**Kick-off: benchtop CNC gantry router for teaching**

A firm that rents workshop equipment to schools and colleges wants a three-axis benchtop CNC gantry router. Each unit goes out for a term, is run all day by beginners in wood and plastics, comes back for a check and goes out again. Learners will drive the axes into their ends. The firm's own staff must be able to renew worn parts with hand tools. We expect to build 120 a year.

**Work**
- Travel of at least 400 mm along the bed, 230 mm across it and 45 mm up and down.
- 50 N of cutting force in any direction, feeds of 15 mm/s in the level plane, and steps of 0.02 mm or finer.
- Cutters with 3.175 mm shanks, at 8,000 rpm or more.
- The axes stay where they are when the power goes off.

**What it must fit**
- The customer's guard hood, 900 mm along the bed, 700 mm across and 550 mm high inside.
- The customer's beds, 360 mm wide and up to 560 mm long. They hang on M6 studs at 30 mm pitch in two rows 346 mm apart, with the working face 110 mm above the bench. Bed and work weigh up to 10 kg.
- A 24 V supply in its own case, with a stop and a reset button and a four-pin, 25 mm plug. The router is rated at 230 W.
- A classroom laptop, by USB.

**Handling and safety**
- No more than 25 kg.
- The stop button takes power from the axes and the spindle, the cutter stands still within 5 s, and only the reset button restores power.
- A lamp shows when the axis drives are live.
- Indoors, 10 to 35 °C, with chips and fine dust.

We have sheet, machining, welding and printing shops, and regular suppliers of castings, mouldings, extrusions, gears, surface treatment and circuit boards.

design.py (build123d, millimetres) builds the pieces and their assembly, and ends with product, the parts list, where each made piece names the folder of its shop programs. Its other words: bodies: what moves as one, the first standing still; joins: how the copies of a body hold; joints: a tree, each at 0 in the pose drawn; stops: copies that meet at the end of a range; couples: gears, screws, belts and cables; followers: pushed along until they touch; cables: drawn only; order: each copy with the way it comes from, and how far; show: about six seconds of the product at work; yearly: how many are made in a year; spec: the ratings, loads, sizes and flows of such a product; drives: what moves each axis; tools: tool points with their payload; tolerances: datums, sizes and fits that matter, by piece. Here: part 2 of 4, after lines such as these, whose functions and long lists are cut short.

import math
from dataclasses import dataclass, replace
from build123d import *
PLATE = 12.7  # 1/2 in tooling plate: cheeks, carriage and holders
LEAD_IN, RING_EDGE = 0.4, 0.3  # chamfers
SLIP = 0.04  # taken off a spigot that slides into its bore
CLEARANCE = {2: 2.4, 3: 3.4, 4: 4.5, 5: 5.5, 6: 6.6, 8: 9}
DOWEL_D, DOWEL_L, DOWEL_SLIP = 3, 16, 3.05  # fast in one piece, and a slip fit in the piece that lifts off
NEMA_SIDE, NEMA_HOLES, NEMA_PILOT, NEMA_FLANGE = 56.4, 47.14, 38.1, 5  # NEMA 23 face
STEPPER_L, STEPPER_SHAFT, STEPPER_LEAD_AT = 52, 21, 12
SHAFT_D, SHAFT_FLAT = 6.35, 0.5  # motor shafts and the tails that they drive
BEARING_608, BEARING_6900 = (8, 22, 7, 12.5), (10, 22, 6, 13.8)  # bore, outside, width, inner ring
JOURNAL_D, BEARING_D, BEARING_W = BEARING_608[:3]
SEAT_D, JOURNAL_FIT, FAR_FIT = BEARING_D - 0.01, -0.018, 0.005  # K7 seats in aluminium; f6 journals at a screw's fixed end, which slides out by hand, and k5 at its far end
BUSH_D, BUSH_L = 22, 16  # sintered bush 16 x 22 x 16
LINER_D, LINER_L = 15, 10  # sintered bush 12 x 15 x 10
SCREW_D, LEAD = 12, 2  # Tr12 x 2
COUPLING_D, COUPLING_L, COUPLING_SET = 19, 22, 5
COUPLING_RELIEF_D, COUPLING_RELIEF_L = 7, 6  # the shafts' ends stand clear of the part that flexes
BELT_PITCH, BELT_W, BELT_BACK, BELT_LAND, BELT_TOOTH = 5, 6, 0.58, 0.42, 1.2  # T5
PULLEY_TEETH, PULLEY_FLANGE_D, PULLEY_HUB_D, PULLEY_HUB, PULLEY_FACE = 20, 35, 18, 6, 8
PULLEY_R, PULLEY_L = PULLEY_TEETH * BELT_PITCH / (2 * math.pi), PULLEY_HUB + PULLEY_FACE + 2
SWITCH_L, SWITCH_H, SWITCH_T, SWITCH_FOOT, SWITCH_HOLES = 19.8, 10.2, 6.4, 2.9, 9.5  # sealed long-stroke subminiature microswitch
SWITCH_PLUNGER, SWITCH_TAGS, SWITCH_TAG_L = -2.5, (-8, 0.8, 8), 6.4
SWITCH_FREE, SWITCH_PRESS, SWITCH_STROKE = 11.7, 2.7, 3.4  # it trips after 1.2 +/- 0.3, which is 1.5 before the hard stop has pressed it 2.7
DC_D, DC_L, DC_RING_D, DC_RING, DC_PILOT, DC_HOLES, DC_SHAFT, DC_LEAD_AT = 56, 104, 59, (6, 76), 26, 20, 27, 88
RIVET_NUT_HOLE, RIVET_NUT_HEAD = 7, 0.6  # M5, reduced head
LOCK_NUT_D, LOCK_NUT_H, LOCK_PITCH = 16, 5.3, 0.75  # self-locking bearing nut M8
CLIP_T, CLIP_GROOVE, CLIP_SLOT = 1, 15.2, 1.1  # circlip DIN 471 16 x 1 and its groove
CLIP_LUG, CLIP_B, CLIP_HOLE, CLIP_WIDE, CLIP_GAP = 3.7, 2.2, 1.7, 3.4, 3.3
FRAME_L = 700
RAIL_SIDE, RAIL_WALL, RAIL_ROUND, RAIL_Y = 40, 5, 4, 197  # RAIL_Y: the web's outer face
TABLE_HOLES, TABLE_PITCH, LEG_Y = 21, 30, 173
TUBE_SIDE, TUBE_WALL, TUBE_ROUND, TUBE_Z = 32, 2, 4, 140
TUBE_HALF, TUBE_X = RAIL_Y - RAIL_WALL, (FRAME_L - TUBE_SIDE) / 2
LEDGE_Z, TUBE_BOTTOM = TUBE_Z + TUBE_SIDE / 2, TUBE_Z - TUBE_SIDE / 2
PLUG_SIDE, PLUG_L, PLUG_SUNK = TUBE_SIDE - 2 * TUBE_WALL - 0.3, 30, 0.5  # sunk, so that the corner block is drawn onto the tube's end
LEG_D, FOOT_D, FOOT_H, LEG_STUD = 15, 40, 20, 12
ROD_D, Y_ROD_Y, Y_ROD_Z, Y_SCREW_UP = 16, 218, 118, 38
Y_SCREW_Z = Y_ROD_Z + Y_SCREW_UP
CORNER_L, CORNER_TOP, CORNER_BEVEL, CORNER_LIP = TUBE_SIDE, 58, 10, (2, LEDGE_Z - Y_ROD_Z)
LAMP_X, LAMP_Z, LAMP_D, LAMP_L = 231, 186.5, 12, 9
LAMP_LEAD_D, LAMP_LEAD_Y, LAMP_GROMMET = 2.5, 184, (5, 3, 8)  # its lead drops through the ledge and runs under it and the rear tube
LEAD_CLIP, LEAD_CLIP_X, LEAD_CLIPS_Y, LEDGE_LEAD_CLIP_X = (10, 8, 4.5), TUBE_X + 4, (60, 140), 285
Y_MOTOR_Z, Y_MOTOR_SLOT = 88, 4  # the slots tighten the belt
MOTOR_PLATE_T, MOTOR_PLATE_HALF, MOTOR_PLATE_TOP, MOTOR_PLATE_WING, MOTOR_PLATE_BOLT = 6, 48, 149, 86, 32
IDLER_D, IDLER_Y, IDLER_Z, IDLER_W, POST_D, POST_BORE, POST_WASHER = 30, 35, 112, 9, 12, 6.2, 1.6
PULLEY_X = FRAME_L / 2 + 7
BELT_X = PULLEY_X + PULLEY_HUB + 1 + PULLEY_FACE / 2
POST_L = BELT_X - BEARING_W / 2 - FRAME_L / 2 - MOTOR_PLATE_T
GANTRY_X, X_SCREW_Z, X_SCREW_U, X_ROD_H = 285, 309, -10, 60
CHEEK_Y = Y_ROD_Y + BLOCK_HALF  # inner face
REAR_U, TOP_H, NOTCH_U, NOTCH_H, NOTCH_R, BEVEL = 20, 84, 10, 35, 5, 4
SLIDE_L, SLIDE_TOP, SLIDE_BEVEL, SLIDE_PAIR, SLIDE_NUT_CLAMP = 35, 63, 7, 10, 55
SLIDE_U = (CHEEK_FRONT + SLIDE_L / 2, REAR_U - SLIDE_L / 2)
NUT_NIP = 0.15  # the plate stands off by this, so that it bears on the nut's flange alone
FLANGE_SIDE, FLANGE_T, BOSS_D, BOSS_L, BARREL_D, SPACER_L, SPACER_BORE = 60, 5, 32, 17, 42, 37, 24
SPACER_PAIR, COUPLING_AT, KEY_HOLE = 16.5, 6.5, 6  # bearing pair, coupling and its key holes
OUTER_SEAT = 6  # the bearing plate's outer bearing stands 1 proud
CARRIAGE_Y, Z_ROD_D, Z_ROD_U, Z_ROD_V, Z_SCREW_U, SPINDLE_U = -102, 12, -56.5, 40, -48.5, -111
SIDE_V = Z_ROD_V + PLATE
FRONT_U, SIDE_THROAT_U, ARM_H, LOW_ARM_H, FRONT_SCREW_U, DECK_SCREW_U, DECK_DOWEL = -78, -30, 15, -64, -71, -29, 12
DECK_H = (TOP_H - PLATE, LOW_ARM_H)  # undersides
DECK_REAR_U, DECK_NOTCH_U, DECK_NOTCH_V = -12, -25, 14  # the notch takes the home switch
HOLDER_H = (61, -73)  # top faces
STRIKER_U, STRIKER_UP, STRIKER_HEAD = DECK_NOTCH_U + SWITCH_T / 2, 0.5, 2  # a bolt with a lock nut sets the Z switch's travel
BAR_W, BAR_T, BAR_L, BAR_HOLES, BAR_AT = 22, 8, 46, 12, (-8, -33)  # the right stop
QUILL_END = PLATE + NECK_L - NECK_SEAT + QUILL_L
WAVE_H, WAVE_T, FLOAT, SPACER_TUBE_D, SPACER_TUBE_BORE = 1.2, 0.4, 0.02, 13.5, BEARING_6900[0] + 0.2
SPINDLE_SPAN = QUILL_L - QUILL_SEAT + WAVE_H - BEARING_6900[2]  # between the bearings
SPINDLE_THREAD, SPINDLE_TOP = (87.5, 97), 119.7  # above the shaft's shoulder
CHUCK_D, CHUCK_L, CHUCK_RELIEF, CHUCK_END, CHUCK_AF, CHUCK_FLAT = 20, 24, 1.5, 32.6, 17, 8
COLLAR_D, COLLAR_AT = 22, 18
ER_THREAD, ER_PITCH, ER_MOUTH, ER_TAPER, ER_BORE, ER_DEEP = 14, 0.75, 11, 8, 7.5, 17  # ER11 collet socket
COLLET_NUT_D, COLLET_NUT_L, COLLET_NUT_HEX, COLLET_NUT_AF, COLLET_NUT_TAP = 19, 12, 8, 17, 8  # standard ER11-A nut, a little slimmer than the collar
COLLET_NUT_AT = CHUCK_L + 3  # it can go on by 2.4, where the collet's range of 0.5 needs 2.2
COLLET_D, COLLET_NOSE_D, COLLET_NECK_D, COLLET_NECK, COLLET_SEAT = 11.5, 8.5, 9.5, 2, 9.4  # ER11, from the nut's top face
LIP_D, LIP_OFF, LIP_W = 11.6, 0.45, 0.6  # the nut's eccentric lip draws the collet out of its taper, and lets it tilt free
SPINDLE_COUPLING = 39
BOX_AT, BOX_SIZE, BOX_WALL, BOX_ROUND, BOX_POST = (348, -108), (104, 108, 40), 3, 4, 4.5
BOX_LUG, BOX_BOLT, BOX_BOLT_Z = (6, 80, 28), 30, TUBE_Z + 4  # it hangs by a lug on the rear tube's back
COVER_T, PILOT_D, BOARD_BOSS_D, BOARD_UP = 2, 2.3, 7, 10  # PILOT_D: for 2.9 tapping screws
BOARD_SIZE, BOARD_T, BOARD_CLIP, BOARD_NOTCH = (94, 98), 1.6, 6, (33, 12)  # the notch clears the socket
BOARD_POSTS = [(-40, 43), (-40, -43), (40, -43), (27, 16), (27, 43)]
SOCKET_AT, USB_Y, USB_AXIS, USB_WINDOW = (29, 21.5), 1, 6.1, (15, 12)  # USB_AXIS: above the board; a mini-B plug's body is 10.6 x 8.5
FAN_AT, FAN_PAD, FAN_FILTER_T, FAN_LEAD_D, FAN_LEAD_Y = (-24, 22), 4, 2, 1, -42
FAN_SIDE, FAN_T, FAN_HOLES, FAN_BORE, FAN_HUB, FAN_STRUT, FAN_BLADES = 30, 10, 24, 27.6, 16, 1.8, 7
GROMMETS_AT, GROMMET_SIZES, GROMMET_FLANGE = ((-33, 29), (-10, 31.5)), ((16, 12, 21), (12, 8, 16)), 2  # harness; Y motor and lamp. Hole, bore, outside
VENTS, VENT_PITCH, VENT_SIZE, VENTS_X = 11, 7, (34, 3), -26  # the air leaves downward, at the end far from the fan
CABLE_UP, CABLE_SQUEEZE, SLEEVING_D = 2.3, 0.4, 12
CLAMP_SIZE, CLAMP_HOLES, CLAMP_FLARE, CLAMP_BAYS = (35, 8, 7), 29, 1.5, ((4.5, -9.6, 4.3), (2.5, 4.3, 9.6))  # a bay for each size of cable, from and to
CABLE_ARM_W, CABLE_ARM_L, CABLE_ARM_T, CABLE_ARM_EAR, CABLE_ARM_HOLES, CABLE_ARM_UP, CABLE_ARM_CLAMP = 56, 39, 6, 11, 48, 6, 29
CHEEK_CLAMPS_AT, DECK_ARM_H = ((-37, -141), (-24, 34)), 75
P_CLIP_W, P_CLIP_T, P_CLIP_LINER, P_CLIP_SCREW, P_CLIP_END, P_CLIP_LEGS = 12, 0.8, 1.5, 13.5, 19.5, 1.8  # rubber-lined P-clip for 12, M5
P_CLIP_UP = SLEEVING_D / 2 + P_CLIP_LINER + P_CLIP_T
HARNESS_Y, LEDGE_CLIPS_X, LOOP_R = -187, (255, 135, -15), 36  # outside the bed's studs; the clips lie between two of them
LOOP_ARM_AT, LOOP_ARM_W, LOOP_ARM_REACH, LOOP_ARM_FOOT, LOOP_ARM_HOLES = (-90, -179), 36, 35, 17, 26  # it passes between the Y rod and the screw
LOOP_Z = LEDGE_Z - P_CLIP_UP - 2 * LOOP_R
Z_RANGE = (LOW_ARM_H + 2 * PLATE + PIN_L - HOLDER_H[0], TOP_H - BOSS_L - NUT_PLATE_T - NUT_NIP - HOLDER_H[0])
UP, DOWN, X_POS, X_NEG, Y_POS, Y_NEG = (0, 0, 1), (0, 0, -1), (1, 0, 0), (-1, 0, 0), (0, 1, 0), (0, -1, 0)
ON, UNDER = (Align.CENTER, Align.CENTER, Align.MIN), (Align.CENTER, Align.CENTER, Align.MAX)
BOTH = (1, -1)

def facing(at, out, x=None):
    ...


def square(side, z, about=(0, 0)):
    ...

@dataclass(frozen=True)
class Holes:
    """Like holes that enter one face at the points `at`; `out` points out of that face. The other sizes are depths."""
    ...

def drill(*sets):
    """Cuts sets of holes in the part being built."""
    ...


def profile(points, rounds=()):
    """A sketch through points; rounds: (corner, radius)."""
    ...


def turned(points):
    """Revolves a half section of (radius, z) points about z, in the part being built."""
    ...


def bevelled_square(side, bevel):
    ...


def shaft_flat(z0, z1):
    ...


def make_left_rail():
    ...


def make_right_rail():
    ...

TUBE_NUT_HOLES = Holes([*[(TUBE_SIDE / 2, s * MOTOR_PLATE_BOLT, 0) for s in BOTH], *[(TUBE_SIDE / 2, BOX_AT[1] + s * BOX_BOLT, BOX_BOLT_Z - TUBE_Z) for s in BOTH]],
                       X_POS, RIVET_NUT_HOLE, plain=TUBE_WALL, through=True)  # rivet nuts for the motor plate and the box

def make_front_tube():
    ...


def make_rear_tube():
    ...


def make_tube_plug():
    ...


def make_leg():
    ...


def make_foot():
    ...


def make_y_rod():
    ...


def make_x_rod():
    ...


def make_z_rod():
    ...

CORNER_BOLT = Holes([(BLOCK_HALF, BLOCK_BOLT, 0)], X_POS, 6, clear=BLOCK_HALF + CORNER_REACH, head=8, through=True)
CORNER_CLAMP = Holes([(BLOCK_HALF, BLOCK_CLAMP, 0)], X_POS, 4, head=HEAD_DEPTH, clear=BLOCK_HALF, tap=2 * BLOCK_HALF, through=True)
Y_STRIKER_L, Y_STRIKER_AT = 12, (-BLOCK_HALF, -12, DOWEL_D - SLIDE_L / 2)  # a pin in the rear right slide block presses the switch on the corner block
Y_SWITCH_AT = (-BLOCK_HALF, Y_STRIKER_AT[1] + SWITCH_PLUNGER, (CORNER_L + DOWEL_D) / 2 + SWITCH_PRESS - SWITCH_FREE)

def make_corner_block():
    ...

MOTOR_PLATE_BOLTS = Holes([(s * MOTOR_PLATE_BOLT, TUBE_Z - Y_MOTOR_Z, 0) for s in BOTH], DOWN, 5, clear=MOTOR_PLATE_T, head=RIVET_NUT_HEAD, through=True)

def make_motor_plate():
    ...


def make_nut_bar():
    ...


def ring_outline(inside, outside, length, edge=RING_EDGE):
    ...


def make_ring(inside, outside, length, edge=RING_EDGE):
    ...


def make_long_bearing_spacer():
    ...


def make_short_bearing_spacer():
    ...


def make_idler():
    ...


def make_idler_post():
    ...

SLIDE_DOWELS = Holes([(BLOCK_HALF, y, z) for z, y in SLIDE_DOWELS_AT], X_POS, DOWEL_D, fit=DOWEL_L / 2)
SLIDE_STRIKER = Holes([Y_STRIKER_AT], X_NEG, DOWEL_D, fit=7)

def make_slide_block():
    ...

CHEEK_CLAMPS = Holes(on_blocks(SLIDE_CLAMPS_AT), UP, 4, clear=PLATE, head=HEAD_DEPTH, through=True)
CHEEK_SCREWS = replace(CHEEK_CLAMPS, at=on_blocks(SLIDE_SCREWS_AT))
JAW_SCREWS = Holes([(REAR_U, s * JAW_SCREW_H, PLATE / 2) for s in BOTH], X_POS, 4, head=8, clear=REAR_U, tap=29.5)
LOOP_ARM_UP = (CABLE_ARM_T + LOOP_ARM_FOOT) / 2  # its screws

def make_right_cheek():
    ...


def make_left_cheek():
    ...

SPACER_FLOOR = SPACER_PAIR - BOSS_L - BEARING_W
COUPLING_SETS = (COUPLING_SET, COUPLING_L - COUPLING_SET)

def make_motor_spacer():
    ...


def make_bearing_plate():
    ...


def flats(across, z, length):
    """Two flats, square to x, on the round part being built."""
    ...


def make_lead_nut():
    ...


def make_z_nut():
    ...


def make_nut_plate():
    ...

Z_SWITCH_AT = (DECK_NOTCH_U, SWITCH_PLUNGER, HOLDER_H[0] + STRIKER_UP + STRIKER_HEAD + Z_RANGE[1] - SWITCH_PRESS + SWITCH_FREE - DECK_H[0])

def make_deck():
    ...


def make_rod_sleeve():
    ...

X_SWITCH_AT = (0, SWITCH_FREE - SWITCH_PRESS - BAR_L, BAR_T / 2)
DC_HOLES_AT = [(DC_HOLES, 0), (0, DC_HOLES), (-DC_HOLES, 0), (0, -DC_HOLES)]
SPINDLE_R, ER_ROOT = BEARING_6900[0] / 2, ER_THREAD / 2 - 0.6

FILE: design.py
ER_SOCKET = [(ER_MOUTH / 2, -CHUCK_END), (ER_BORE / 2, (ER_MOUTH - ER_BORE) / 2 / math.tan(math.radians(ER_TAPER)) - CHUCK_END), (ER_BORE / 2, ER_DEEP - CHUCK_END)]
CHUCK_OUTLINE = [(ER_ROOT, -CHUCK_END), (ER_THREAD / 2, 0.6 - CHUCK_END), (ER_THREAD / 2, -CHUCK_L - CHUCK_RELIEF), (ER_ROOT, -CHUCK_L - CHUCK_RELIEF), (ER_ROOT, -CHUCK_L),
                 (COLLAR_D / 2 - LEAD_IN, -CHUCK_L), (COLLAR_D / 2, LEAD_IN - CHUCK_L), (COLLAR_D / 2, -COLLAR_AT), (CHUCK_D / 2, -COLLAR_AT)]
SHANK_OUTLINE = [(CHUCK_D / 2, -1), (SPACER_TUBE_D / 2, -1), (SPACER_TUBE_D / 2, 0), (SPINDLE_R, 0), (SPINDLE_R, SPINDLE_THREAD[1] - 0.8), (SPINDLE_R - 0.8, SPINDLE_THREAD[1]),
                 (SHAFT_D / 2, SPINDLE_THREAD[1]), (SHAFT_D / 2, SPINDLE_TOP - LEAD_IN), (SHAFT_D / 2 - LEAD_IN, SPINDLE_TOP)]
SPINDLE_FLAT = (SPINDLE_TOP - 10, SPINDLE_TOP)


def make_spindle_shaft():
    with BuildPart() as shaft:
        turned([(0, ER_DEEP - CHUCK_END), *ER_SOCKET[::-1], *CHUCK_OUTLINE, *SHANK_OUTLINE, (0, SPINDLE_TOP)])
        shaft_flat(*SPINDLE_FLAT)
        flats(CHUCK_AF, -COLLAR_AT, CHUCK_FLAT)  # for the second spanner
    return shaft.part


# ================================================================ cable guides and driver box
CLAMP_SCREWS = Holes([(s * CLAMP_HOLES / 2, 0, CLAMP_SIZE[2]) for s in BOTH], UP, 3, clear=CLAMP_SIZE[2], through=True)
CABLE_ARM_SCREWS = Holes([(s * CABLE_ARM_HOLES / 2, CABLE_ARM_UP, CABLE_ARM_T) for s in BOTH], UP, 3, clear=CABLE_ARM_T, through=True)
CABLE_ARM_BOLTS = Holes([(s * CLAMP_HOLES / 2, -CABLE_ARM_T, CABLE_ARM_CLAMP) for s in BOTH], Y_NEG, 3, clear=CABLE_ARM_T, through=True)


def make_cable_clamp():
    half = CLAMP_SIZE[1] / 2
    with BuildPart() as clamp:
        Box(*CLAMP_SIZE, align=ON)
        fillet(clamp.edges().filter_by(Axis.Z), 2)
        for d, start, end in CLAMP_BAYS:  # their mouths flare, so that no cable bends over an edge
            roof = [(s * half / 2, d - CABLE_SQUEEZE) for s in BOTH]
            bay = profile([(-half, 0), (half, 0), (half, roof[0][1] + CLAMP_FLARE), *roof, (-half, roof[0][1] + CLAMP_FLARE)], [(p, half) for p in roof])
            extrude(Plane.YZ.offset(start) * bay, end - start, dir=X_POS, mode=Mode.SUBTRACT)
        drill(CLAMP_SCREWS)
    return clamp.part


def make_cable_arm():
    with BuildPart() as arm:
        with BuildSketch(Plane.XZ):
            Polygon((CABLE_ARM_W / 2, 0), (CABLE_ARM_W / 2, 2 * CABLE_ARM_T), (CLAMP_SIZE[0] / 2 + 1, CABLE_ARM_L),
                    (-CLAMP_SIZE[0] / 2 - 1, CABLE_ARM_L), (-CABLE_ARM_W / 2, 2 * CABLE_ARM_T), (-CABLE_ARM_W / 2, 0), align=None)
        extrude(amount=CABLE_ARM_T, dir=Y_NEG)
        fillet(arm.edges().filter_by(Axis.X).group_by(Axis.Z)[-1].sort_by(Axis.Y)[-1], CABLE_ARM_T - 1)  # the loop hangs over this nose
        with Locations(*[(s * (CABLE_ARM_W - CABLE_ARM_EAR) / 2, CABLE_ARM_EAR / 2, 0) for s in BOTH]):
            Box(CABLE_ARM_EAR, CABLE_ARM_EAR, CABLE_ARM_T, align=ON)
        drill(CABLE_ARM_SCREWS, CABLE_ARM_BOLTS)
    return arm.part


# The loop arm: its foot lies on z = 0, y is up. Its leg hangs inside the Y rod and carries the moving end of the harness's loop.
LOOP_CLIP_AT = (0, LOOP_Z - X_SCREW_Z - LOOP_ARM_AT[1], LOOP_ARM_REACH)
LOOP_ARM_SCREWS = Holes([(s * LOOP_ARM_HOLES / 2, LOOP_ARM_UP, CABLE_ARM_T) for s in BOTH], UP, 3, clear=CABLE_ARM_T, through=True)
LOOP_ARM_BOLT = Holes([(0, LOOP_CLIP_AT[1] + P_CLIP_SCREW, LOOP_ARM_REACH - CABLE_ARM_T)], DOWN, 5, clear=CABLE_ARM_T, through=True)


def make_loop_arm():
    t, reach, end = CABLE_ARM_T, LOOP_ARM_REACH, LOOP_CLIP_AT[1] - SLEEVING_D / 2
    points = [(0, 0), (0, reach - t), (end, reach - t), (end, reach), (t, reach), (t, t), (LOOP_ARM_FOOT, t), (LOOP_ARM_FOOT, 0)]
    with BuildPart() as arm:
        extrude(Plane.YZ * profile(points, [(points[1], 3), (points[4], t), (points[5], 2)]), LOOP_ARM_W / 2, both=True)
        drill(LOOP_ARM_SCREWS, LOOP_ARM_BOLT)
    return arm.part


# The box: the back of its floor lies on z = 0. It hangs upside down, so that the board's parts and the only vents face away from the chips.
BOX_POSTS = [(a * (BOX_SIZE[0] / 2 - BOX_POST), b * (BOX_SIZE[1] / 2 - BOX_POST)) for a in BOTH for b in BOTH]
BOX_LUG_X, BOX_BACK = FRAME_L / 2 - BOX_AT[0], BOX_SIZE[0] / 2
BOX_BOLTS = Holes([(BOX_LUG_X, s * BOX_BOLT, TUBE_BOTTOM - BOX_BOLT_Z) for s in BOTH], X_NEG, 5, clear=BOX_LUG[0], head=RIVET_NUT_HEAD, through=True)
BOX_GROMMETS = [Holes([(x, s * BOX_SIZE[1] / 2, z)], (0, s, 0), size[0], plain=BOX_WALL) for s, (x, z), size in zip(BOTH, GROMMETS_AT, GROMMET_SIZES)]
FAN_SEAT = (BOX_BACK + FAN_PAD, *FAN_AT)
BOX_PILOTS = [Holes([(*p, BOX_SIZE[2]) for p in BOX_POSTS], UP, PILOT_D, plain=10), Holes([(*p, BOARD_UP) for p in BOARD_POSTS], UP, PILOT_D, plain=BOARD_UP - 1.5),
              Holes([(FAN_SEAT[0], y, z) for y, z, _ in square(FAN_HOLES, 0, FAN_AT)], X_POS, PILOT_D, plain=FAN_PAD + BOX_WALL)]


def board_points():
    x, y, c = BOARD_SIZE[0] / 2, BOARD_SIZE[1] / 2, BOARD_CLIP
    notch = [(x, BOARD_NOTCH[1]), (BOARD_NOTCH[0] + 1, BOARD_NOTCH[1]), (BOARD_NOTCH[0], BOARD_NOTCH[1] + 1), (BOARD_NOTCH[0], y)]
    return [*notch, (c - x, y), (-x, y - c), (-x, c - y), (c - x, -y), (x - c, -y), (x, c - y)]


def make_driver_box():
    long, wide, high = BOX_SIZE
    with BuildPart() as box:
        with BuildSketch():
            RectangleRounded(long, wide, BOX_ROUND)
        extrude(amount=high)
        with BuildSketch(Plane.XY.offset(BOX_WALL)):
            Rectangle(long - 2 * BOX_WALL, wide - 2 * BOX_WALL)
            with Locations(*BOX_POSTS):
                Circle(BOX_POST - 1, mode=Mode.SUBTRACT)
        extrude(amount=high, mode=Mode.SUBTRACT)
        with Locations(*BOARD_POSTS):
            Cylinder(BOARD_BOSS_D / 2, BOARD_UP, align=ON)
        with Locations((BOX_LUG_X + BOX_LUG[0] / 2, 0, 0)):
            Box(*BOX_LUG, align=UNDER)
        with Locations(facing(FAN_SEAT, X_POS, Y_POS)):
            Box(FAN_SIDE + 2, FAN_SIDE + 2, FAN_PAD, align=UNDER)
        drill(BOX_BOLTS, *BOX_GROMMETS, *BOX_PILOTS, Holes([FAN_SEAT], X_POS, FAN_BORE, plain=FAN_PAD + BOX_WALL),
              Holes([(BOX_BACK, *SOCKET_AT)], X_POS, SOCKET_THREAD + 0.2, plain=BOX_WALL))
        for grommet in BOX_GROMMETS:  # each snaps in from the rim, on its cables
            with Locations(*grommet.at):
                Box(grommet.size - 1, 2 * BOX_WALL, high, align=ON, mode=Mode.SUBTRACT)
        with Locations((BOX_BACK, USB_Y, BOARD_UP + BOARD_T + USB_AXIS)):
            Box(2 * BOX_WALL, *USB_WINDOW, mode=Mode.SUBTRACT)
        with Locations((BOX_BACK, FAN_LEAD_Y, high)):
            Box(2 * BOX_WALL, 3 * FAN_LEAD_D + 0.4, FAN_LEAD_D + 0.4, align=UNDER, mode=Mode.SUBTRACT)
    return box.part


def cover_outline():
    with BuildSketch() as sketch:
        RectangleRounded(*BOX_SIZE[:2], BOX_ROUND)
        with Locations(*BOX_POSTS):
            Circle(CLEARANCE[3] / 2, mode=Mode.SUBTRACT)
        with Locations((VENTS_X, 0)), GridLocations(0, VENT_PITCH, 1, VENTS):
            SlotOverall(*VENT_SIZE, mode=Mode.SUBTRACT)
    return sketch.sketch


def make_box_cover():
    with BuildPart() as cover:
        extrude(cover_outline(), COVER_T)
    return cover.part


def make_driver_board():
    with BuildPart() as board:
        extrude(profile(board_points()), BOARD_T, dir=UP)
        with Locations(*BOARD_POSTS):
            Hole(1.6)
    return board.part


# ================================================================ bought parts, to their catalogue sizes
SOCKET_HEAD = {2: (3.8, 1.5), 3: (5.5, 2.5), 4: (7, 3), 5: (8.5, 4), 6: (10, 5), 8: (13, 6)}  # ISO 4762: head, key


def hexagon(across, z, amount, mode=Mode.ADD):
    with BuildSketch(Plane.XY.offset(z)) as sketch:
        RegularPolygon(across / 2, 6, major_radius=False)
    extrude(sketch.sketch, amount, mode=mode)


def make_cap_screw(d, length):
    head, key = SOCKET_HEAD[d]
    with BuildPart() as screw:
        turned([(0, -length), (0.38 * d, -length), (d / 2, 0.12 * d - length), (d / 2, 0), (head / 2, 0), (head / 2, 0.9 * d), (head / 2 - d / 12, d), (0, d)])
        hexagon(key, d, -0.55 * d, Mode.SUBTRACT)
    return screw.part


def make_sunk_screw(d, length):
    with BuildPart() as screw:
        turned([(0, -length), (0.4 * d, -length), (d / 2, 0.1 * d - length), (d / 2, -0.62 * d), (1.12 * d, 0), (0, 0)])
        hexagon(SOCKET_HEAD[d][1] - 0.5, 0, -0.44 * d, Mode.SUBTRACT)
    return screw.part


def make_striker():
    with BuildPart() as bolt:
        Cylinder(1.5, 20, align=UNDER)
        hexagon(5.5, 0, STRIKER_HEAD)
    return bolt.part


def make_set_screw():
    with BuildPart() as screw:
        turned([(0, -6), (1.5, -6), (2, -5.5), (2, 0), (0, 0)])
        hexagon(2, 0, -2.3, Mode.SUBTRACT)
    return screw.part


def make_dowel(length):
    with BuildPart() as dowel:
        Cylinder(DOWEL_D / 2, length, align=ON)
        chamfer(dowel.edges().filter_by(GeomType.CIRCLE), RING_EDGE)
    return dowel.part


def make_tapping_screw(length):
    with BuildPart() as screw:
        turned([(0, -length), (0.3, -length), (1.45, 2.3 - length), (1.45, 0), (2.75, 0), (2.75, 1.4), (1.8, 2.4), (0, 2.4)])
        with Locations((0, 0, 2.4)):
            Box(2.8, 0.6, 2.4, mode=Mode.SUBTRACT)
            Box(0.6, 2.8, 2.4, mode=Mode.SUBTRACT)
    return screw.part


def make_nut(d, across, high):
    with BuildPart() as nut:
        hexagon(across, 0, high)
        cone = [(d / 2, 0), (across / 2, 0), (0.58 * across, high / 5), (0.58 * across, 0.8 * high), (across / 2, high), (d / 2, high)]
        revolve(Plane.XZ * profile(cone), Axis.Z, mode=Mode.INTERSECT)
    return nut.part


def make_lock_nut():
    with BuildPart() as nut:
        r, face = LOCK_NUT_D / 2, BEARING_608[3] / 2
        turned([(JOURNAL_D / 2, 0), (face, 0), (r, 1), (r, LOCK_NUT_H), (JOURNAL_D / 2, LOCK_NUT_H)])
        with PolarLocations(r, 4):
            Box(3, 3, LOCK_NUT_H, align=ON, mode=Mode.SUBTRACT)  # for a pin socket
    return nut.part


def make_stop_clip():
    inner, across = CLIP_GROOVE / 2, CLIP_GAP / 2 + CLIP_WIDE / 2
    with BuildPart() as ring:
        with BuildSketch() as flat:
            with Locations((0, 0.2 * CLIP_B)):
                Circle(inner + 0.8 * CLIP_B)  # off centre: the ring thins towards its lugs
            with Locations((-across, -0.6 * inner), (across, -0.6 * inner)):
                Rectangle(CLIP_WIDE, inner + CLIP_LUG, align=(Align.CENTER, Align.MAX))
            Circle(inner + CLIP_LUG, mode=Mode.INTERSECT)
            Circle(inner, mode=Mode.SUBTRACT)
            Rectangle(CLIP_GAP, inner + 2 * CLIP_LUG, align=(Align.CENTER, Align.MAX), mode=Mode.SUBTRACT)
            fillet(flat.vertices(), 0.15 * CLIP_B)
            down = math.sqrt((inner + CLIP_LUG - CLIP_HOLE) ** 2 - across**2)
            with Locations((-across, -down), (across, -down)):
                Circle(CLIP_HOLE / 2, mode=Mode.SUBTRACT)  # for the pliers
        extrude(amount=CLIP_T)
    return ring.part


def make_round_nut():
    with BuildPart() as nut:
        turned(ring_outline(BEARING_6900[0], 16, 6))
        with Locations((0, 0, 6)):
            Box(16, 3, 4, mode=Mode.SUBTRACT)  # for a forked driver
    return nut.part


def make_sleeve(inside, outside, length):
    with BuildPart() as sleeve:
        Cylinder(outside / 2, length, align=ON)
        if inside:
            Hole(inside / 2)
    return sleeve.part


def make_outer_ring(bearing):
    _, d, w, ring = bearing
    with BuildPart() as outer:
        seal = d / 2 - 1.6
        turned([(ring / 2 + 0.1, 0.3), (seal, 0.3), (seal, 0), (d / 2, 0), (d / 2, w), (seal, w), (seal, w - 0.3), (ring / 2 + 0.1, w - 0.3)])
    return outer.part


def make_inner_ring(bearing):
    return make_sleeve(bearing[0], bearing[3], bearing[2])


def make_wave_washer():
    def wave(radius):
        return Edge.make_spline([(radius * math.cos(a), radius * math.sin(a), (WAVE_H - WAVE_T) / 2 * (1 + math.cos(3 * a)))
                                 for a in (math.radians(10 * i) for i in range(36))], periodic=True)
    with BuildPart() as washer:
        extrude(Face.make_surface_from_curves(wave(8.5), wave(10.8)), amount=WAVE_T, dir=UP)
    return washer.part


def make_rivet_nut():
    with BuildPart() as nut:
        turned([(2.5, -11.9), (3.45, -11.9), (3.45, 0), (3.95, 0), (3.95, RIVET_NUT_HEAD), (2.8, RIVET_NUT_HEAD), (2.8, -6.4), (2.5, -6.4)])
    return nut.part


# Lead screws: the fixed end's shoulder lies on z = 0 and the thread below it. Sizes: thread, bearing pair, tail's end, free journal.
LOCK_THREAD = (-1.5, 6.8)  # M8 x 0.75, about the outer bearing's face
Y_SCREW = (FRAME_L - CORNER_L - BEARING_W - 1, CORNER_L, PULLEY_X + PULLEY_L - FRAME_L / 2 + CORNER_L, 20)
DRIVE_TAIL = BOSS_L + SPACER_L - STEPPER_SHAFT - 1
X_SCREW = (2 * (CHEEK_Y + PLATE - BOSS_L) - 1, SPACER_PAIR, DRIVE_TAIL, 35)
Z_SCREW = (TOP_H - LOW_ARM_H - 2 * BOSS_L - 1, SPACER_PAIR, DRIVE_TAIL, 10)


def make_lead_screw(thread, pair, tail, free):
    r, j, far, t, lock = SCREW_D / 2, (JOURNAL_D + JOURNAL_FIT) / 2, (JOURNAL_D + FAR_FIT) / 2, SHAFT_D / 2, pair + LOCK_THREAD[1]
    with BuildPart() as screw:
        turned([(0, -thread - free), (far - LEAD_IN, -thread - free), (far, LEAD_IN - thread - free), (far, -thread), (r - 1, -thread), (r, 1 - thread), (r, -0.5), (r - 0.5, 0),
                (j, 0), (j, lock - 0.5), (j - 0.5, lock), (t, lock), (t, tail - LEAD_IN), (t - LEAD_IN, tail), (0, tail)])
        shaft_flat(lock + 0.5, tail)
    return screw.part


def make_stepper_flange():
    with BuildPart() as flange:
        extrude(bevelled_square(NEMA_SIDE, 1.5), -NEMA_FLANGE)
        Cylinder(NEMA_PILOT / 2, 1.6, align=ON)
        Hole(SHAFT_D / 2 + 0.05)
        with GridLocations(NEMA_HOLES, NEMA_HOLES, 2, 2):
            Hole(2.4)
    return flange.part


def make_stepper_body():
    with BuildPart() as body:
        with Locations((0, 0, -NEMA_FLANGE)):
            Cylinder(NEMA_SIDE / 2, STEPPER_L - NEMA_FLANGE, align=UNDER)
        fillet(body.edges().group_by(Axis.Z)[0], 5)
        with Locations((0, 0, -NEMA_FLANGE)):
            Cylinder(SHAFT_D / 2 + 0.05, 10, align=UNDER, mode=Mode.SUBTRACT)
        with Locations(facing((NEMA_SIDE / 2 - 2, 0, -STEPPER_LEAD_AT), X_POS)):
            Cylinder(3.5, 4, align=ON)  # the lead's outlet
    return body.part


def make_motor_shaft(length):
    with BuildPart() as shaft:
        turned([(0, -14), (SHAFT_D / 2, -14), (SHAFT_D / 2, length - LEAD_IN), (SHAFT_D / 2 - LEAD_IN, length), (0, length)])
        shaft_flat(length - 15, length)
    return shaft.part


def make_dc_can():
    with BuildPart() as can:
        Cylinder(DC_D / 2, DC_L, align=UNDER)
        chamfer(can.edges().filter_by(GeomType.CIRCLE), 0.5)
        Cylinder(DC_PILOT / 2 - SLIP / 2, 2, align=ON)
        with Locations((0, 0, 2)):
            Cylinder(SHAFT_D / 2 + 0.05, 17, align=UNDER, mode=Mode.SUBTRACT)
        with Locations(*DC_HOLES_AT):
            Cylinder(2, 10, align=UNDER, mode=Mode.SUBTRACT)
        with Locations((0, 0, -DC_L)):
            Cylinder(12, 6, align=ON, mode=Mode.SUBTRACT)
        with Locations(facing((0, 2 - DC_D / 2, -DC_LEAD_AT), Y_NEG)):
            Cylinder(3.5, 4, align=ON)  # the lead's outlet
    return can.part


def make_dc_end_boss():
    with BuildPart() as boss:
        turned([(0, 6), (12, 6), (12, -2.5), (10, -2.5), (10, 4), (3.5, 4), (3.5, -1), (0, -1)])
    return boss.part


def make_coupling():
    with BuildPart() as coupling:
        turned(ring_outline(SHAFT_D + 0.02, COUPLING_D, COUPLING_L))
        drill(Holes([(COUPLING_D / 2, 0, z) for z in COUPLING_SETS], X_POS, 4, plain=COUPLING_D / 2))
        with Locations((0, 0, COUPLING_L / 2)):
            Cylinder(COUPLING_RELIEF_D / 2, COUPLING_RELIEF_L, mode=Mode.SUBTRACT)
        for i in range(4):  # the cuts that let it flex
            with Locations(Location((0, 0, COUPLING_L / 2 + 1.4 * (i - 1.5)), (0, 0, 90 * i)) * Pos(-5, 0, 0)):
                Box(COUPLING_D, COUPLING_D, 0.5, align=(Align.MIN, Align.CENTER, Align.CENTER), mode=Mode.SUBTRACT)
    return coupling.part


def make_pulley():
    tip = PULLEY_R - BELT_LAND
    with BuildPart() as pulley:
        with BuildSketch(Plane.XY.offset(PULLEY_HUB + 1)):
            Circle(tip)
            with PolarLocations(tip, PULLEY_TEETH):
                Polygon((0.3, 1.7), (-1.95, 0.9), (-1.95, -0.9), (0.3, -1.7), align=None, mode=Mode.SUBTRACT)
        extrude(amount=PULLEY_FACE)
        with Locations((0, 0, PULLEY_HUB), (0, 0, PULLEY_L - 1)):
            Cylinder(PULLEY_FLANGE_D / 2, 1, align=ON)
        Cylinder(PULLEY_HUB_D / 2, PULLEY_HUB, align=ON)
        Hole(SHAFT_D / 2 + 0.01)
        drill(*[Holes([(x * PULLEY_HUB_D / 2, y * PULLEY_HUB_D / 2, PULLEY_HUB / 2)], (x, y, 0), 4, plain=PULLEY_HUB_D / 2) for x, y in ((1, 0), (0, 1))])
    return pulley.part


# The belt's wheels in turn, as (y, z, pitch radius); it bends backward over the idlers.
BELT_WHEELS = [(-Y_ROD_Y, Y_SCREW_Z, PULLEY_R), (-IDLER_Y, IDLER_Z, -IDLER_D / 2 - BELT_BACK), (0, Y_MOTOR_Z, PULLEY_R),
               (IDLER_Y, IDLER_Z, -IDLER_D / 2 - BELT_BACK), (Y_ROD_Y, Y_SCREW_Z, PULLEY_R)]


def belt_runs(outward):
    """The straight runs (start, end, heading) of the line that lies so far outside the pitch line."""
    runs = []
    for (y0, z0, r0), (y1, z1, r1) in zip(BELT_WHEELS, BELT_WHEELS[1:] + BELT_WHEELS[:1]):
        heading = math.atan2(z1 - z0, y1 - y0) - math.asin((r1 - r0) / math.hypot(y1 - y0, z1 - z0))
        out = Vector(math.sin(heading), -math.cos(heading))
        runs.append((Vector(y0, z0) + out * (r0 + outward), Vector(y1, z1) + out * (r1 + outward), heading))
    return runs


def belt_loop(outward):
    runs = belt_runs(outward)
    with BuildLine() as loop:
        for (start, end, _), (next_start, _, _) in zip(runs, runs[1:] + runs[:1]):
            Line(start, end)
            TangentArc(end, next_start, tangent=end - start)
    return loop.wire()


def make_belt():
    teeth = [Location(start + (end - start).normalized() * (i * BELT_PITCH), math.degrees(heading))
             for start, end, heading in belt_runs(-BELT_LAND) for i in range(2, int((end - start).length / BELT_PITCH) - 1)]
    with BuildPart() as belt:
        with BuildSketch():
            add(Face(belt_loop(BELT_BACK)))
            add(Face(belt_loop(-BELT_LAND)), mode=Mode.SUBTRACT)
            with Locations(*teeth):
                Polygon((-1.36, -0.1), (1.36, -0.1), (0.89, BELT_TOOTH), (-0.89, BELT_TOOTH), align=None)
        extrude(amount=BELT_W / 2, both=True)
    return belt.part


COLLET_CONE = [(COLLET_D / 2, -COLLET_SEAT), (COLLET_NOSE_D / 2, -COLLET_NUT_L)]  # ER11 nose, 30 degrees
COLLET_SLOPE = (COLLET_D - COLLET_NOSE_D) / 2 / (COLLET_NUT_L - COLLET_SEAT)


def make_collet_nut():
    lip, under = LIP_D / 2 - LIP_OFF, COLLET_NUT_TAP + LIP_W
    inside = [(0, 0), (ER_THREAD / 2, 0), (ER_THREAD / 2, -COLLET_NUT_TAP), (lip, -COLLET_NUT_TAP), (lip, -under),
              (COLLET_D / 2 + (COLLET_SEAT - under) * COLLET_SLOPE, -under), COLLET_CONE[1], (0, -COLLET_NUT_L)]
    with BuildPart() as nut:
        Cylinder(COLLET_NUT_D / 2, COLLET_NUT_L, align=UNDER)
        with BuildSketch(Plane.XY.offset(-COLLET_NUT_L)):
            Circle(COLLET_NUT_D)
            RegularPolygon(COLLET_NUT_AF / 2, 6, major_radius=False, mode=Mode.SUBTRACT)
        extrude(amount=COLLET_NUT_HEX, mode=Mode.SUBTRACT)
        revolve(Plane.XZ * profile(inside), Axis.Z, mode=Mode.SUBTRACT)
        with Locations((LIP_OFF, 0, 0)):
            Cylinder(LIP_D / 2, under, align=UNDER, mode=Mode.SUBTRACT)
    return nut.part

def make_collet():
    """ER11 for a 1/8 in shank, drawn where it sits under the nut's top face."""
    mouth = COLLET_NUT_AT - CHUCK_END
    taper = [(ER_MOUTH / 2 - up * math.tan(math.radians(ER_TAPER)), mouth + up) for up in (11.6, -1.8)]
    with BuildPart() as collet:
        turned([(1.6, taper[0][1]), *taper, (COLLET_NECK_D / 2, COLLET_NECK - COLLET_SEAT), (COLLET_NECK_D / 2, -COLLET_SEAT), *COLLET_CONE, (1.6, -COLLET_NUT_L)])
        with Locations((0, 0, mouth + 9)):
            with PolarLocations(0, 3, angular_range=180):
                Box(14, 0.4, 20, align=UNDER, mode=Mode.SUBTRACT)
    return collet.part


def make_switch_case():
    top = SWITCH_H - SWITCH_FOOT
    with BuildPart() as case:
        with Locations((0, top - SWITCH_H / 2, 0)):
            Box(SWITCH_L, SWITCH_H, SWITCH_T, align=ON)
        chamfer(case.edges().filter_by(Axis.Z), 0.4)
        with GridLocations(SWITCH_HOLES, 0, 2, 1):
            Hole(2.35 / 2)
        with Locations(facing((SWITCH_PLUNGER, top, SWITCH_T / 2), Y_POS)):
            Cylinder(1.05, SWITCH_STROKE + 1.2, align=UNDER, mode=Mode.SUBTRACT)
    return case.part


def make_switch_plunger():
    with BuildPart() as plunger:
        with Locations(facing((SWITCH_PLUNGER, SWITCH_FREE, SWITCH_T / 2), Y_POS)):
            Cylinder(1, SWITCH_FREE - SWITCH_H + SWITCH_FOOT + 1, align=UNDER)
        fillet(plunger.edges().group_by(Axis.Y)[-1], 0.4)
    return plunger.part


def make_switch_tags():
    with BuildPart() as tags:
        with Locations(*[(x, -SWITCH_FOOT - SWITCH_TAG_L / 2, SWITCH_T / 2) for x in SWITCH_TAGS]):
            Box(0.5, SWITCH_TAG_L, 3.2)
    return tags.part


def make_lamp_body():
    with BuildPart() as body:
        turned([(0, 0), (LAMP_D / 2, 0), (LAMP_D / 2, LAMP_L - 1), (LAMP_D / 2 - 1, LAMP_L - 1), (LAMP_D / 2 - 1, LAMP_L / 2), (0, LAMP_L / 2)])
    return body.part


def make_lamp_lens():
    with BuildPart() as lens:
        turned([(0, LAMP_L / 2), (LAMP_D / 2 - 1, LAMP_L / 2), (LAMP_D / 2 - 1, LAMP_L - 1), (LAMP_D / 2, LAMP_L - 1), (LAMP_D / 2, LAMP_L), (0, LAMP_L)])
    return lens.part


def make_lead_clip():
    long, wide, high = LEAD_CLIP
    with BuildPart() as clip:
        Box(long, wide, 1, align=ON)
        Box(LAMP_LEAD_D + 2, wide, high, align=ON)
        with Locations(facing((0, 0, 1 + LAMP_LEAD_D / 2), Y_POS)):
            Cylinder(LAMP_LEAD_D / 2, wide, mode=Mode.SUBTRACT)
        with Locations((0, 0, high)):
            Box(0.7 * LAMP_LEAD_D, wide, 2, align=UNDER, mode=Mode.SUBTRACT)
    return clip.part


def make_p_clip_band():  # it lies on z = 0, its bore along y
    r, bend, upper = P_CLIP_UP - P_CLIP_T / 2, P_CLIP_LINER + P_CLIP_T / 2, P_CLIP_LEGS - P_CLIP_T / 2
    fall = math.degrees(math.asin((P_CLIP_UP - upper - bend) / (r + bend)))
    knee = (r + bend) * math.cos(math.radians(fall))
    with BuildPart() as band:
        with BuildLine(Plane.XZ) as path:
            Line((P_CLIP_END, P_CLIP_T / 2), (0, P_CLIP_T / 2))
            CenterArc((0, P_CLIP_UP), r, -90, -270 - fall)
            CenterArc((knee, upper + bend), bend, 180 - fall, 90 + fall)
            Line((knee, upper), (P_CLIP_END, upper))
        with BuildSketch(Plane(origin=(P_CLIP_END, 0, P_CLIP_T / 2), x_dir=Y_POS, z_dir=X_NEG)):
            Rectangle(P_CLIP_W, P_CLIP_T)
        sweep(path=path.line)
        with Locations((P_CLIP_SCREW, 0)):
            Cylinder(2.65, 4 * P_CLIP_LEGS, mode=Mode.SUBTRACT)
        fillet(band.edges().filter_by(Axis.Z).group_by(Axis.X)[-1], 0.4 * P_CLIP_W)
    return band.part


def make_p_clip_liner():
    with BuildPart() as liner:
        with BuildSketch(Plane.YZ) as section:
            with Locations((0, P_CLIP_T + P_CLIP_LINER / 2)):
                Rectangle(P_CLIP_W + 2.4, P_CLIP_LINER)
        revolve(section.sketch, Axis((0, 0, P_CLIP_UP), Y_POS), 289)
    return liner.part


def make_grommet(hole, bore, outside, wall=BOX_WALL):  # the wall's outer face lies on z = 0
    with BuildPart() as grommet:
        with Locations((0, 0, GROMMET_FLANGE / 2), (0, 0, -wall - GROMMET_FLANGE / 2)):
            Cylinder(outside / 2, GROMMET_FLANGE)
        fillet(grommet.edges(), 0.4 * GROMMET_FLANGE)
        Cylinder(hole / 2, wall, align=UNDER)  # the groove that the wall sits in
        Hole(bore / 2)
        fillet(grommet.edges().filter_by(GeomType.CIRCLE).filter_by(lambda e: abs(e.radius - bore / 2) < 0.01), 0.2 * GROMMET_FLANGE)
    return grommet.part


def fan_plate(thick, z=0):
    """A square with the fan's duct and screw holes, in the part being built."""
    with BuildSketch(Plane.XY.offset(z)) as sketch:
        RectangleRounded(FAN_SIDE, FAN_SIDE, 2.5)
        Circle(FAN_BORE / 2, mode=Mode.SUBTRACT)
        with GridLocations(FAN_HOLES, FAN_HOLES, 2, 2):
            Circle(1.6, mode=Mode.SUBTRACT)
    extrude(sketch.sketch, thick)


def make_fan_frame():  # it blows toward -z
    with BuildPart() as frame:
        fan_plate(FAN_T)
        Cylinder(FAN_HUB / 2, FAN_STRUT, align=ON)
        with PolarLocations(0, 3, -90):
            Box(FAN_BORE / 2 + 0.5, 3.4, FAN_STRUT, align=(Align.MIN, Align.CENTER, Align.MIN))
    return frame.part


def make_fan_rotor():
    low, high = FAN_STRUT + 0.4, FAN_T - 0.5
    with BuildPart() as rotor:
        with Locations((0, 0, (low + high) / 2)):
            with PolarLocations(0, FAN_BLADES), Locations(Rot(55, 0, 0)):
                Box(FAN_BORE / 2, 7, 0.7, align=(Align.MIN, Align.CENTER, Align.CENTER))
            Cylinder(FAN_BORE / 2 - 0.5, high - low, mode=Mode.INTERSECT)
            Cylinder(FAN_HUB / 2, high - low)
    return rotor.part


def make_fan_filter():
    with BuildPart() as guard:
        fan_plate(FAN_FILTER_T)
        with PolarLocations(0, 2, 0, 180):
            Box(FAN_BORE + 1, 1.5, FAN_FILTER_T, align=ON)
    return guard.part


# GX25 supply socket: the panel's back lies on its flange, at z = 0.
SOCKET_PINS, SOCKET_PC, SOCKET_PIND, SOCKET_CUP = 4, 13, 3, 5  # pins, their circle, diameter and solder cups
SOCKET_THREAD, SOCKET_FRONT, SOCKET_FLANGE, SOCKET_FT, SOCKET_INSIDE = 25, 13, 30, 2.5, 21
SOCKET_BACK, SOCKET_L, SOCKET_NUT, SOCKET_NUTT = 9, 27, 28, 3


def make_socket_shell():
    with BuildPart() as shell:
        with BuildSketch(Plane.XY.offset(-SOCKET_BACK)):
            Circle(SOCKET_THREAD / 2)
        extrude(amount=SOCKET_BACK)
        with BuildSketch(Plane.XY.offset(-SOCKET_FT)):
            Circle(SOCKET_FLANGE / 2)
        extrude(amount=SOCKET_FT)
        with BuildSketch():
            Circle(SOCKET_THREAD / 2)
        extrude(amount=SOCKET_FRONT)
        chamfer(shell.faces().sort_by(Axis.Z)[-1].edges(), 0.4)
        Cylinder(SOCKET_INSIDE / 2, 3 * SOCKET_L, mode=Mode.SUBTRACT)
        with Locations((0, SOCKET_INSIDE / 2, 0)):  # the slot for the plug's key
            Box(2.2, 1.2, SOCKET_FRONT + 1, align=(Align.CENTER, Align.CENTER, Align.MIN), mode=Mode.SUBTRACT)
    return shell.part


def make_socket_insert():
    with BuildPart() as insert:
        with Locations((0, 0, -SOCKET_BACK)):
            Cylinder(SOCKET_INSIDE / 2 - 0.03, SOCKET_BACK + 1, align=(Align.CENTER, Align.CENTER, Align.MIN))
        with PolarLocations(SOCKET_PC / 2, SOCKET_PINS, start_angle=90 + 180 / SOCKET_PINS):
            Cylinder(SOCKET_PIND / 2 + 0.03, 3 * SOCKET_L, mode=Mode.SUBTRACT)
    return insert.part


def make_socket_pins():
    with BuildPart() as pins:
        with BuildSketch(Plane.XY.offset(-SOCKET_BACK - SOCKET_CUP)):
            with PolarLocations(SOCKET_PC / 2, SOCKET_PINS, start_angle=90 + 180 / SOCKET_PINS):
                Circle(SOCKET_PIND / 2)
        extrude(amount=SOCKET_L - 2)
        chamfer(pins.faces().group_by(Axis.Z)[-1].edges(), 0.2 * SOCKET_PIND)
        with BuildSketch(Plane.XY.offset(-SOCKET_BACK - SOCKET_CUP)):  # hollow ends for the solder
            with PolarLocations(SOCKET_PC / 2, SOCKET_PINS, start_angle=90 + 180 / SOCKET_PINS):
                Circle(0.32 * SOCKET_PIND)
        extrude(amount=SOCKET_CUP - 0.5, mode=Mode.SUBTRACT)
    return pins.part


def make_socket_nut():
    with BuildPart() as nut:
        with BuildSketch():
            RegularPolygon(SOCKET_NUT / 2, 6, major_radius=False)
            Circle(SOCKET_THREAD / 2 + 0.04, mode=Mode.SUBTRACT)
        extrude(amount=SOCKET_NUTT)
    return nut.part


# ================================================================ places
CORNERS = [(end, side) for side in BOTH for end in BOTH]  # left rear, left front, right rear, right front
GANTRY = Pos(GANTRY_X, 0, X_SCREW_Z)
CARRIAGE = GANTRY * Pos(0, CARRIAGE_Y, 0)
TUBES = [Pos(end * TUBE_X, 0, TUBE_Z) for end in BOTH]
CORNER_BLOCKS = [facing((end * TUBE_X, side * Y_ROD_Y, Y_ROD_Z), (side, 0, 0), (0, side, 0)) for end, side in CORNERS]
SLIDE_BLOCKS = [facing((GANTRY_X + u, side * Y_ROD_Y, Y_ROD_Z), (side, 0, 0), (0, side, 0)) for side in BOTH for u in SLIDE_U]
CHEEKS = [GANTRY * facing((0, side * CHEEK_Y, 0), Y_NEG, X_POS) for side in BOTH]
SIDES = [CARRIAGE * facing((0, side * Z_ROD_V, 0), Y_NEG, X_POS) for side in BOTH]
DECKS = [CARRIAGE * Pos(0, 0, h) for h in DECK_H]
HOLDERS = [CARRIAGE * Pos(0, 0, h - PLATE) for h in HOLDER_H]
DRIVES = [GANTRY * facing((X_SCREW_U, -CHEEK_Y - PLATE, 0), Y_NEG, X_POS), CARRIAGE * Pos(Z_SCREW_U, 0, TOP_H)]  # X, Z
BEARING_PLATES = [GANTRY * facing((X_SCREW_U, CHEEK_Y + PLATE, 0), Y_POS, X_POS), CARRIAGE * facing((Z_SCREW_U, 0, LOW_ARM_H), DOWN, X_POS)]
NUT_SEATS = [*[CARRIAGE * facing((X_SCREW_U, side * SIDE_V, 0), (0, side, 0), X_POS) for side in BOTH], CARRIAGE * Pos(Z_SCREW_U, 0, HOLDER_H[0])]
NUT_PLATES = [seat * Pos(0, 0, NUT_NIP) for seat in NUT_SEATS]
SPRING_CUP = HOLDERS[0] * facing((Z_SCREW_U, 0, 0), DOWN, X_POS)
Y_SCREWS = [facing((FRAME_L / 2 - CORNER_L, side * Y_ROD_Y, Y_SCREW_Z), X_POS, UP) for side in BOTH]
MOTOR_PLATE = facing((FRAME_L / 2, 0, Y_MOTOR_Z), X_POS, Y_POS)
STEPPERS = [MOTOR_PLATE * Rot(0, 0, 180), *[drive * facing((0, 0, SPACER_L), DOWN, X_POS) for drive in DRIVES]]  # Y, X, Z
PULLEYS = [facing((PULLEY_X, y, z), X_POS, UP) for y, z in ((Y_ROD_Y, Y_SCREW_Z), (-Y_ROD_Y, Y_SCREW_Z), (0, Y_MOTOR_Z))]
IDLERS = [facing((BELT_X - BEARING_W / 2, side * IDLER_Y, IDLER_Z), X_POS, UP) for side in BOTH]
SPINDLE = CARRIAGE * Pos(SPINDLE_U, 0, HOLDER_H[0])
DC_MOTOR, NECK, QUILL = SPINDLE * facing((0, 0, 0), DOWN, X_POS), SPINDLE * facing((0, 0, -PLATE), DOWN, X_POS), SPINDLE * Pos(0, 0, -QUILL_END)
COUPLINGS = [*[drive * Pos(0, 0, COUPLING_AT) for drive in DRIVES], SPINDLE * Pos(0, 0, -SPINDLE_COUPLING)]
SCREW_BEARINGS = [  # left Y 1-3, right Y 4-6, X 7-10, Z 11-13, idlers 14-15
    *[screw * Pos(0, 0, z) for screw in Y_SCREWS for z in (0, CORNER_L - BEARING_W, CORNER_L - FRAME_L)],
    *[DRIVES[0] * Pos(0, 0, z) for z in (-BOSS_L, SPACER_FLOOR)], *[BEARING_PLATES[0] * Pos(0, 0, z) for z in (-BOSS_L, FLANGE_T - OUTER_SEAT)],
    *[DRIVES[1] * Pos(0, 0, z) for z in (-BOSS_L, SPACER_FLOOR)], BEARING_PLATES[1] * Pos(0, 0, -BOSS_L), *IDLERS]
SPINDLE_BEARINGS = [QUILL, QUILL * Pos(0, 0, BEARING_6900[2] + SPINDLE_SPAN)]
SWITCH_BAR = CARRIAGE * Pos(BAR_AT[0], -SIDE_V, BAR_AT[1])
SWITCHES = [CORNER_BLOCKS[2] * facing(Y_SWITCH_AT, X_NEG, Y_NEG), SWITCH_BAR * facing(X_SWITCH_AT, UP, X_NEG), DECKS[0] * facing(Z_SWITCH_AT, X_POS, Y_NEG)]
PRESSED = (0, 0, SWITCH_PRESS - Z_RANGE[1])
LOOP_ARM = GANTRY * facing((LOOP_ARM_AT[0], -CHEEK_Y, LOOP_ARM_AT[1]), Y_POS, X_NEG)
CABLE_ARM = CARRIAGE * facing((DECK_REAR_U, 0, DECK_ARM_H), X_POS, Y_POS)
CABLE_CLAMPS = [*[GANTRY * facing((u, -CHEEK_Y, h), Y_POS, across) for (u, h), across in zip(CHEEK_CLAMPS_AT, (X_POS, DOWN))],
                CABLE_ARM * facing((0, 0, CABLE_ARM_CLAMP), Y_POS, X_NEG)]
P_CLIPS = [*[facing((x, HARNESS_Y, LEDGE_Z), DOWN, Y_POS) for x in LEDGE_CLIPS_X], LOOP_ARM * facing(LOOP_CLIP_AT, UP, Y_POS)]
BOX = facing((*BOX_AT, TUBE_BOTTOM), DOWN, X_POS)
BOARD, COVER = BOX * Pos(0, 0, BOARD_UP), BOX * Pos(0, 0, BOX_SIZE[2])
SOCKET, FAN = BOX * facing((BOX_BACK - BOX_WALL, *SOCKET_AT), X_POS, Y_POS), BOX * facing(FAN_SEAT, X_POS, Y_POS)
GROMMETS = [BOX * facing(h.at[0], h.out, X_POS) for h in BOX_GROMMETS]
LAMP = facing((LAMP_X, TUBE_HALF, LAMP_Z), Y_NEG, X_POS)
LEAD_CLIPS = [*[facing((LEAD_CLIP_X, y, TUBE_BOTTOM), DOWN, X_POS) for y in LEAD_CLIPS_Y], facing((LEDGE_LEAD_CLIP_X, LAMP_LEAD_Y, LEDGE_Z), DOWN, Y_POS)]


def handed(plates, holes, above=0):
    """Screw seats on a left and a right plate."""
    return [plate * seat for plate, h in zip(plates, (holes.mirrored(), holes)) for seat in h.seats(above)]


def each(places, seats):
    return [place * seat for place in places for seat in seats]


def set_screw_at(z, way, flat):
    return facing(Vector(way) * (SHAFT_D / 2 - flat + 6) + Vector(0, 0, z), way)


if __name__ == "__main__":
    cap = {size: make_cap_screw(*size) for size in ((2, 10), (3, 12), (3, 16), (4, 12), (4, 16), (4, 20), (4, 25), (4, 35), (4, 45), (4, 50), (5, 6), (5, 16), (5, 20), (6, 25), (6, 45), (6, 50))}
    plug, leg, foot, y_rod, x_rod, z_rod = make_tube_plug(), make_leg(), make_foot(), make_y_rod(), make_x_rod(), make_z_rod()
    corner_block, slide_block, deck, lead_nut, nut_plate = make_corner_block(), make_slide_block(), make_deck(), make_lead_nut(), make_nut_plate()
    motor_spacer, bearing_plate, rod_sleeve, idler, idler_post = make_motor_spacer(), make_bearing_plate(), make_rod_sleeve(), make_idler(), make_idler_post()
    bush, liner, dowel = make_ring(ROD_D + 0.04, BUSH_D, BUSH_L, 0.4), make_ring(Z_ROD_D + 0.04, LINER_D, LINER_L), make_dowel(DOWEL_L)
    outer_608, inner_608, outer_6900, inner_6900 = (make(b) for b in (BEARING_608, BEARING_6900) for make in (make_outer_ring, make_inner_ring))
    stepper_flange, stepper_body, stepper_shaft = make_stepper_flange(), make_stepper_body(), make_motor_shaft(STEPPER_SHAFT)
    y_screw, pulley, coupling, set_screw, rivet_nut = make_lead_screw(*Y_SCREW), make_pulley(), make_coupling(), make_set_screw(), make_rivet_nut()
    lock_nut, nut_bar, nut_m3, washer_m6, circlip, lead_clip = make_lock_nut(), make_nut_bar(), make_nut(3, 5.5, 2.4), make_sleeve(6.4, 12, POST_WASHER), make_stop_clip(), make_lead_clip()
    sunk_m3, long_sunk_m3, sunk_m4, tapping_screw, fan_screw = make_sunk_screw(3, 10), make_sunk_screw(3, 12), make_sunk_screw(4, 16), make_tapping_screw(9.5), make_tapping_screw(19)
    z_nut, long_spacer, short_spacer, p_clip, p_clip_liner = make_z_nut(), make_long_bearing_spacer(), make_short_bearing_spacer(), make_p_clip_band(), make_p_clip_liner()
    switch_case, switch_plunger, switch_tags, cable_clamp = make_switch_case(), make_switch_plunger(), make_switch_tags(), make_cable_clamp()
    motor_holes = square(NEMA_HOLES, 0)
    assembly = Compound(children=[
        TUBES[0] * make_rear_tube(),  # Rear tube-1
        TUBES[1] * make_front_tube(),  # Front tube-1
        *[facing((end * TUBE_X, side * (TUBE_HALF - PLUG_SUNK), TUBE_Z), (0, side, 0), (-side, 0, 0)) * plug for end, side in CORNERS],  # Tube plug
        *[TUBES[0] * seat * rivet_nut for seat in TUBE_NUT_HOLES.seats()],  # Rivet nut
        Pos(0, RAIL_Y, LEDGE_Z) * Rot(0, 0, 180) * make_left_rail(),  # Left rail-1
        Pos(0, -RAIL_Y, LEDGE_Z) * make_right_rail(),  # Right rail-1
        *[Pos(end * TUBE_X, side * LEG_Y, FOOT_H) * leg for end, side in CORNERS],  # Leg
        *[Pos(end * TUBE_X, side * LEG_Y, 0) * foot for end, side in CORNERS],  # Foot
        *[Pos(end * TUBE_X, side * LEG_Y, LEDGE_Z + RAIL_WALL) * cap[6, 50] for end, side in CORNERS],  # Leg screw
        *[place * corner_block for place in CORNER_BLOCKS],  # Corner block
        *[place * cap[6, 45] for place in each(CORNER_BLOCKS, CORNER_BOLT.seats())],  # Corner bolt
        *[place * cap[4, 25] for place in each(CORNER_BLOCKS, CORNER_CLAMP.seats())],  # Corner clamp screw
        *[facing((0, side * Y_ROD_Y, Y_ROD_Z), X_POS) * y_rod for side in BOTH],  # Y rod
        *[place * y_screw for place in Y_SCREWS],  # Y screw
        *[place * outer_608 for place in SCREW_BEARINGS],  # Bearing outer ring
        *[place * inner_608 for place in SCREW_BEARINGS],  # Bearing inner ring
        *[place * Pos(0, 0, BEARING_W) * long_spacer for place in Y_SCREWS],  # Long bearing spacer
        *[place * Pos(0, 0, BEARING_W - BOSS_L) * short_spacer for place in DRIVES],  # Short bearing spacer
        *[place * lock_nut for place in each(Y_SCREWS, [Pos(0, 0, CORNER_L)]) + each(DRIVES, [Pos(0, 0, SPACER_PAIR - BOSS_L)])],  # Lock nut
        MOTOR_PLATE * make_motor_plate(),  # Motor plate-1
        *[MOTOR_PLATE * Pos(x, y, MOTOR_PLATE_T) * cap[5, 20] for x, y, _ in MOTOR_PLATE_BOLTS.at],  # Motor plate screw
        *[place * stepper_flange for place in STEPPERS],  # Stepper flange
        *[place * stepper_body for place in STEPPERS],  # Stepper body
        *[place * stepper_shaft for place in (STEPPERS[0] * Rot(0, 0, -90), *STEPPERS[1:])],  # Stepper shaft
        *[MOTOR_PLATE * facing((x, y, -NEMA_FLANGE), DOWN) * cap[4, 16] for x, y, _ in motor_holes],  # Y motor screw
        *[MOTOR_PLATE * Pos(s * NEMA_HOLES / 2, 0, MOTOR_PLATE_T) * nut_bar for s in BOTH],  # Nut bar
        *[place * pulley for place in PULLEYS],  # Pulley
        *[place * set_screw for place in each(PULLEYS, [set_screw_at(PULLEY_HUB / 2, X_POS, SHAFT_FLAT), set_screw_at(PULLEY_HUB / 2, Y_POS, 0)])],  # Pulley set screw
        *[place * Pos(0, 0, -1) * idler for place in IDLERS],  # Idler
        *[place * Pos(0, 0, -POST_L) * idler_post for place in IDLERS],  # Idler post
        *[place * Pos(0, 0, BEARING_W) * washer_m6 for place in IDLERS],  # Idler washer
        *[place * Pos(0, 0, BEARING_W + POST_WASHER) * cap[6, 25] for place in IDLERS],  # Idler screw
        facing((BELT_X, 0, 0), X_POS, Y_POS) * make_belt(),  # Belt-1
        *[place * slide_block for place in SLIDE_BLOCKS],  # Slide block
        *[facing((GANTRY_X + u + x, side * Y_ROD_Y, Y_ROD_Z), X_POS) * bush for side in BOTH for u in SLIDE_U for x in (-SLIDE_L / 2 - 0.5, SLIDE_L / 2 - BUSH_L)],  # Guide bush
        *[facing((GANTRY_X + u - SLIDE_L / 2, side * Y_ROD_Y, Y_SCREW_Z), X_NEG) * lead_nut for side in BOTH for u in SLIDE_U],  # Lead nut
        CHEEKS[0] * make_left_cheek(),  # Left cheek-1
        CHEEKS[1] * make_right_cheek(),  # Right cheek-1
        *[place * cap[4, 16] for place in handed(CHEEKS, CHEEK_SCREWS)],  # Cheek screw
        *[place * cap[4, 35] for place in handed(CHEEKS, CHEEK_CLAMPS)],  # Block clamp screw
        *[place * dowel for place in each(SLIDE_BLOCKS, SLIDE_DOWELS.seats(-SLIDE_DOWELS.fit))],  # Cheek dowel
        SLIDE_BLOCKS[3] * SLIDE_STRIKER.seats(-SLIDE_STRIKER.fit)[0] * make_dowel(Y_STRIKER_L),  # Y striker-1
        *[place * cap[4, 20] for place in handed(CHEEKS, JAW_SCREWS) + handed(SIDES, JAW_SCREWS)],  # Jaw screw
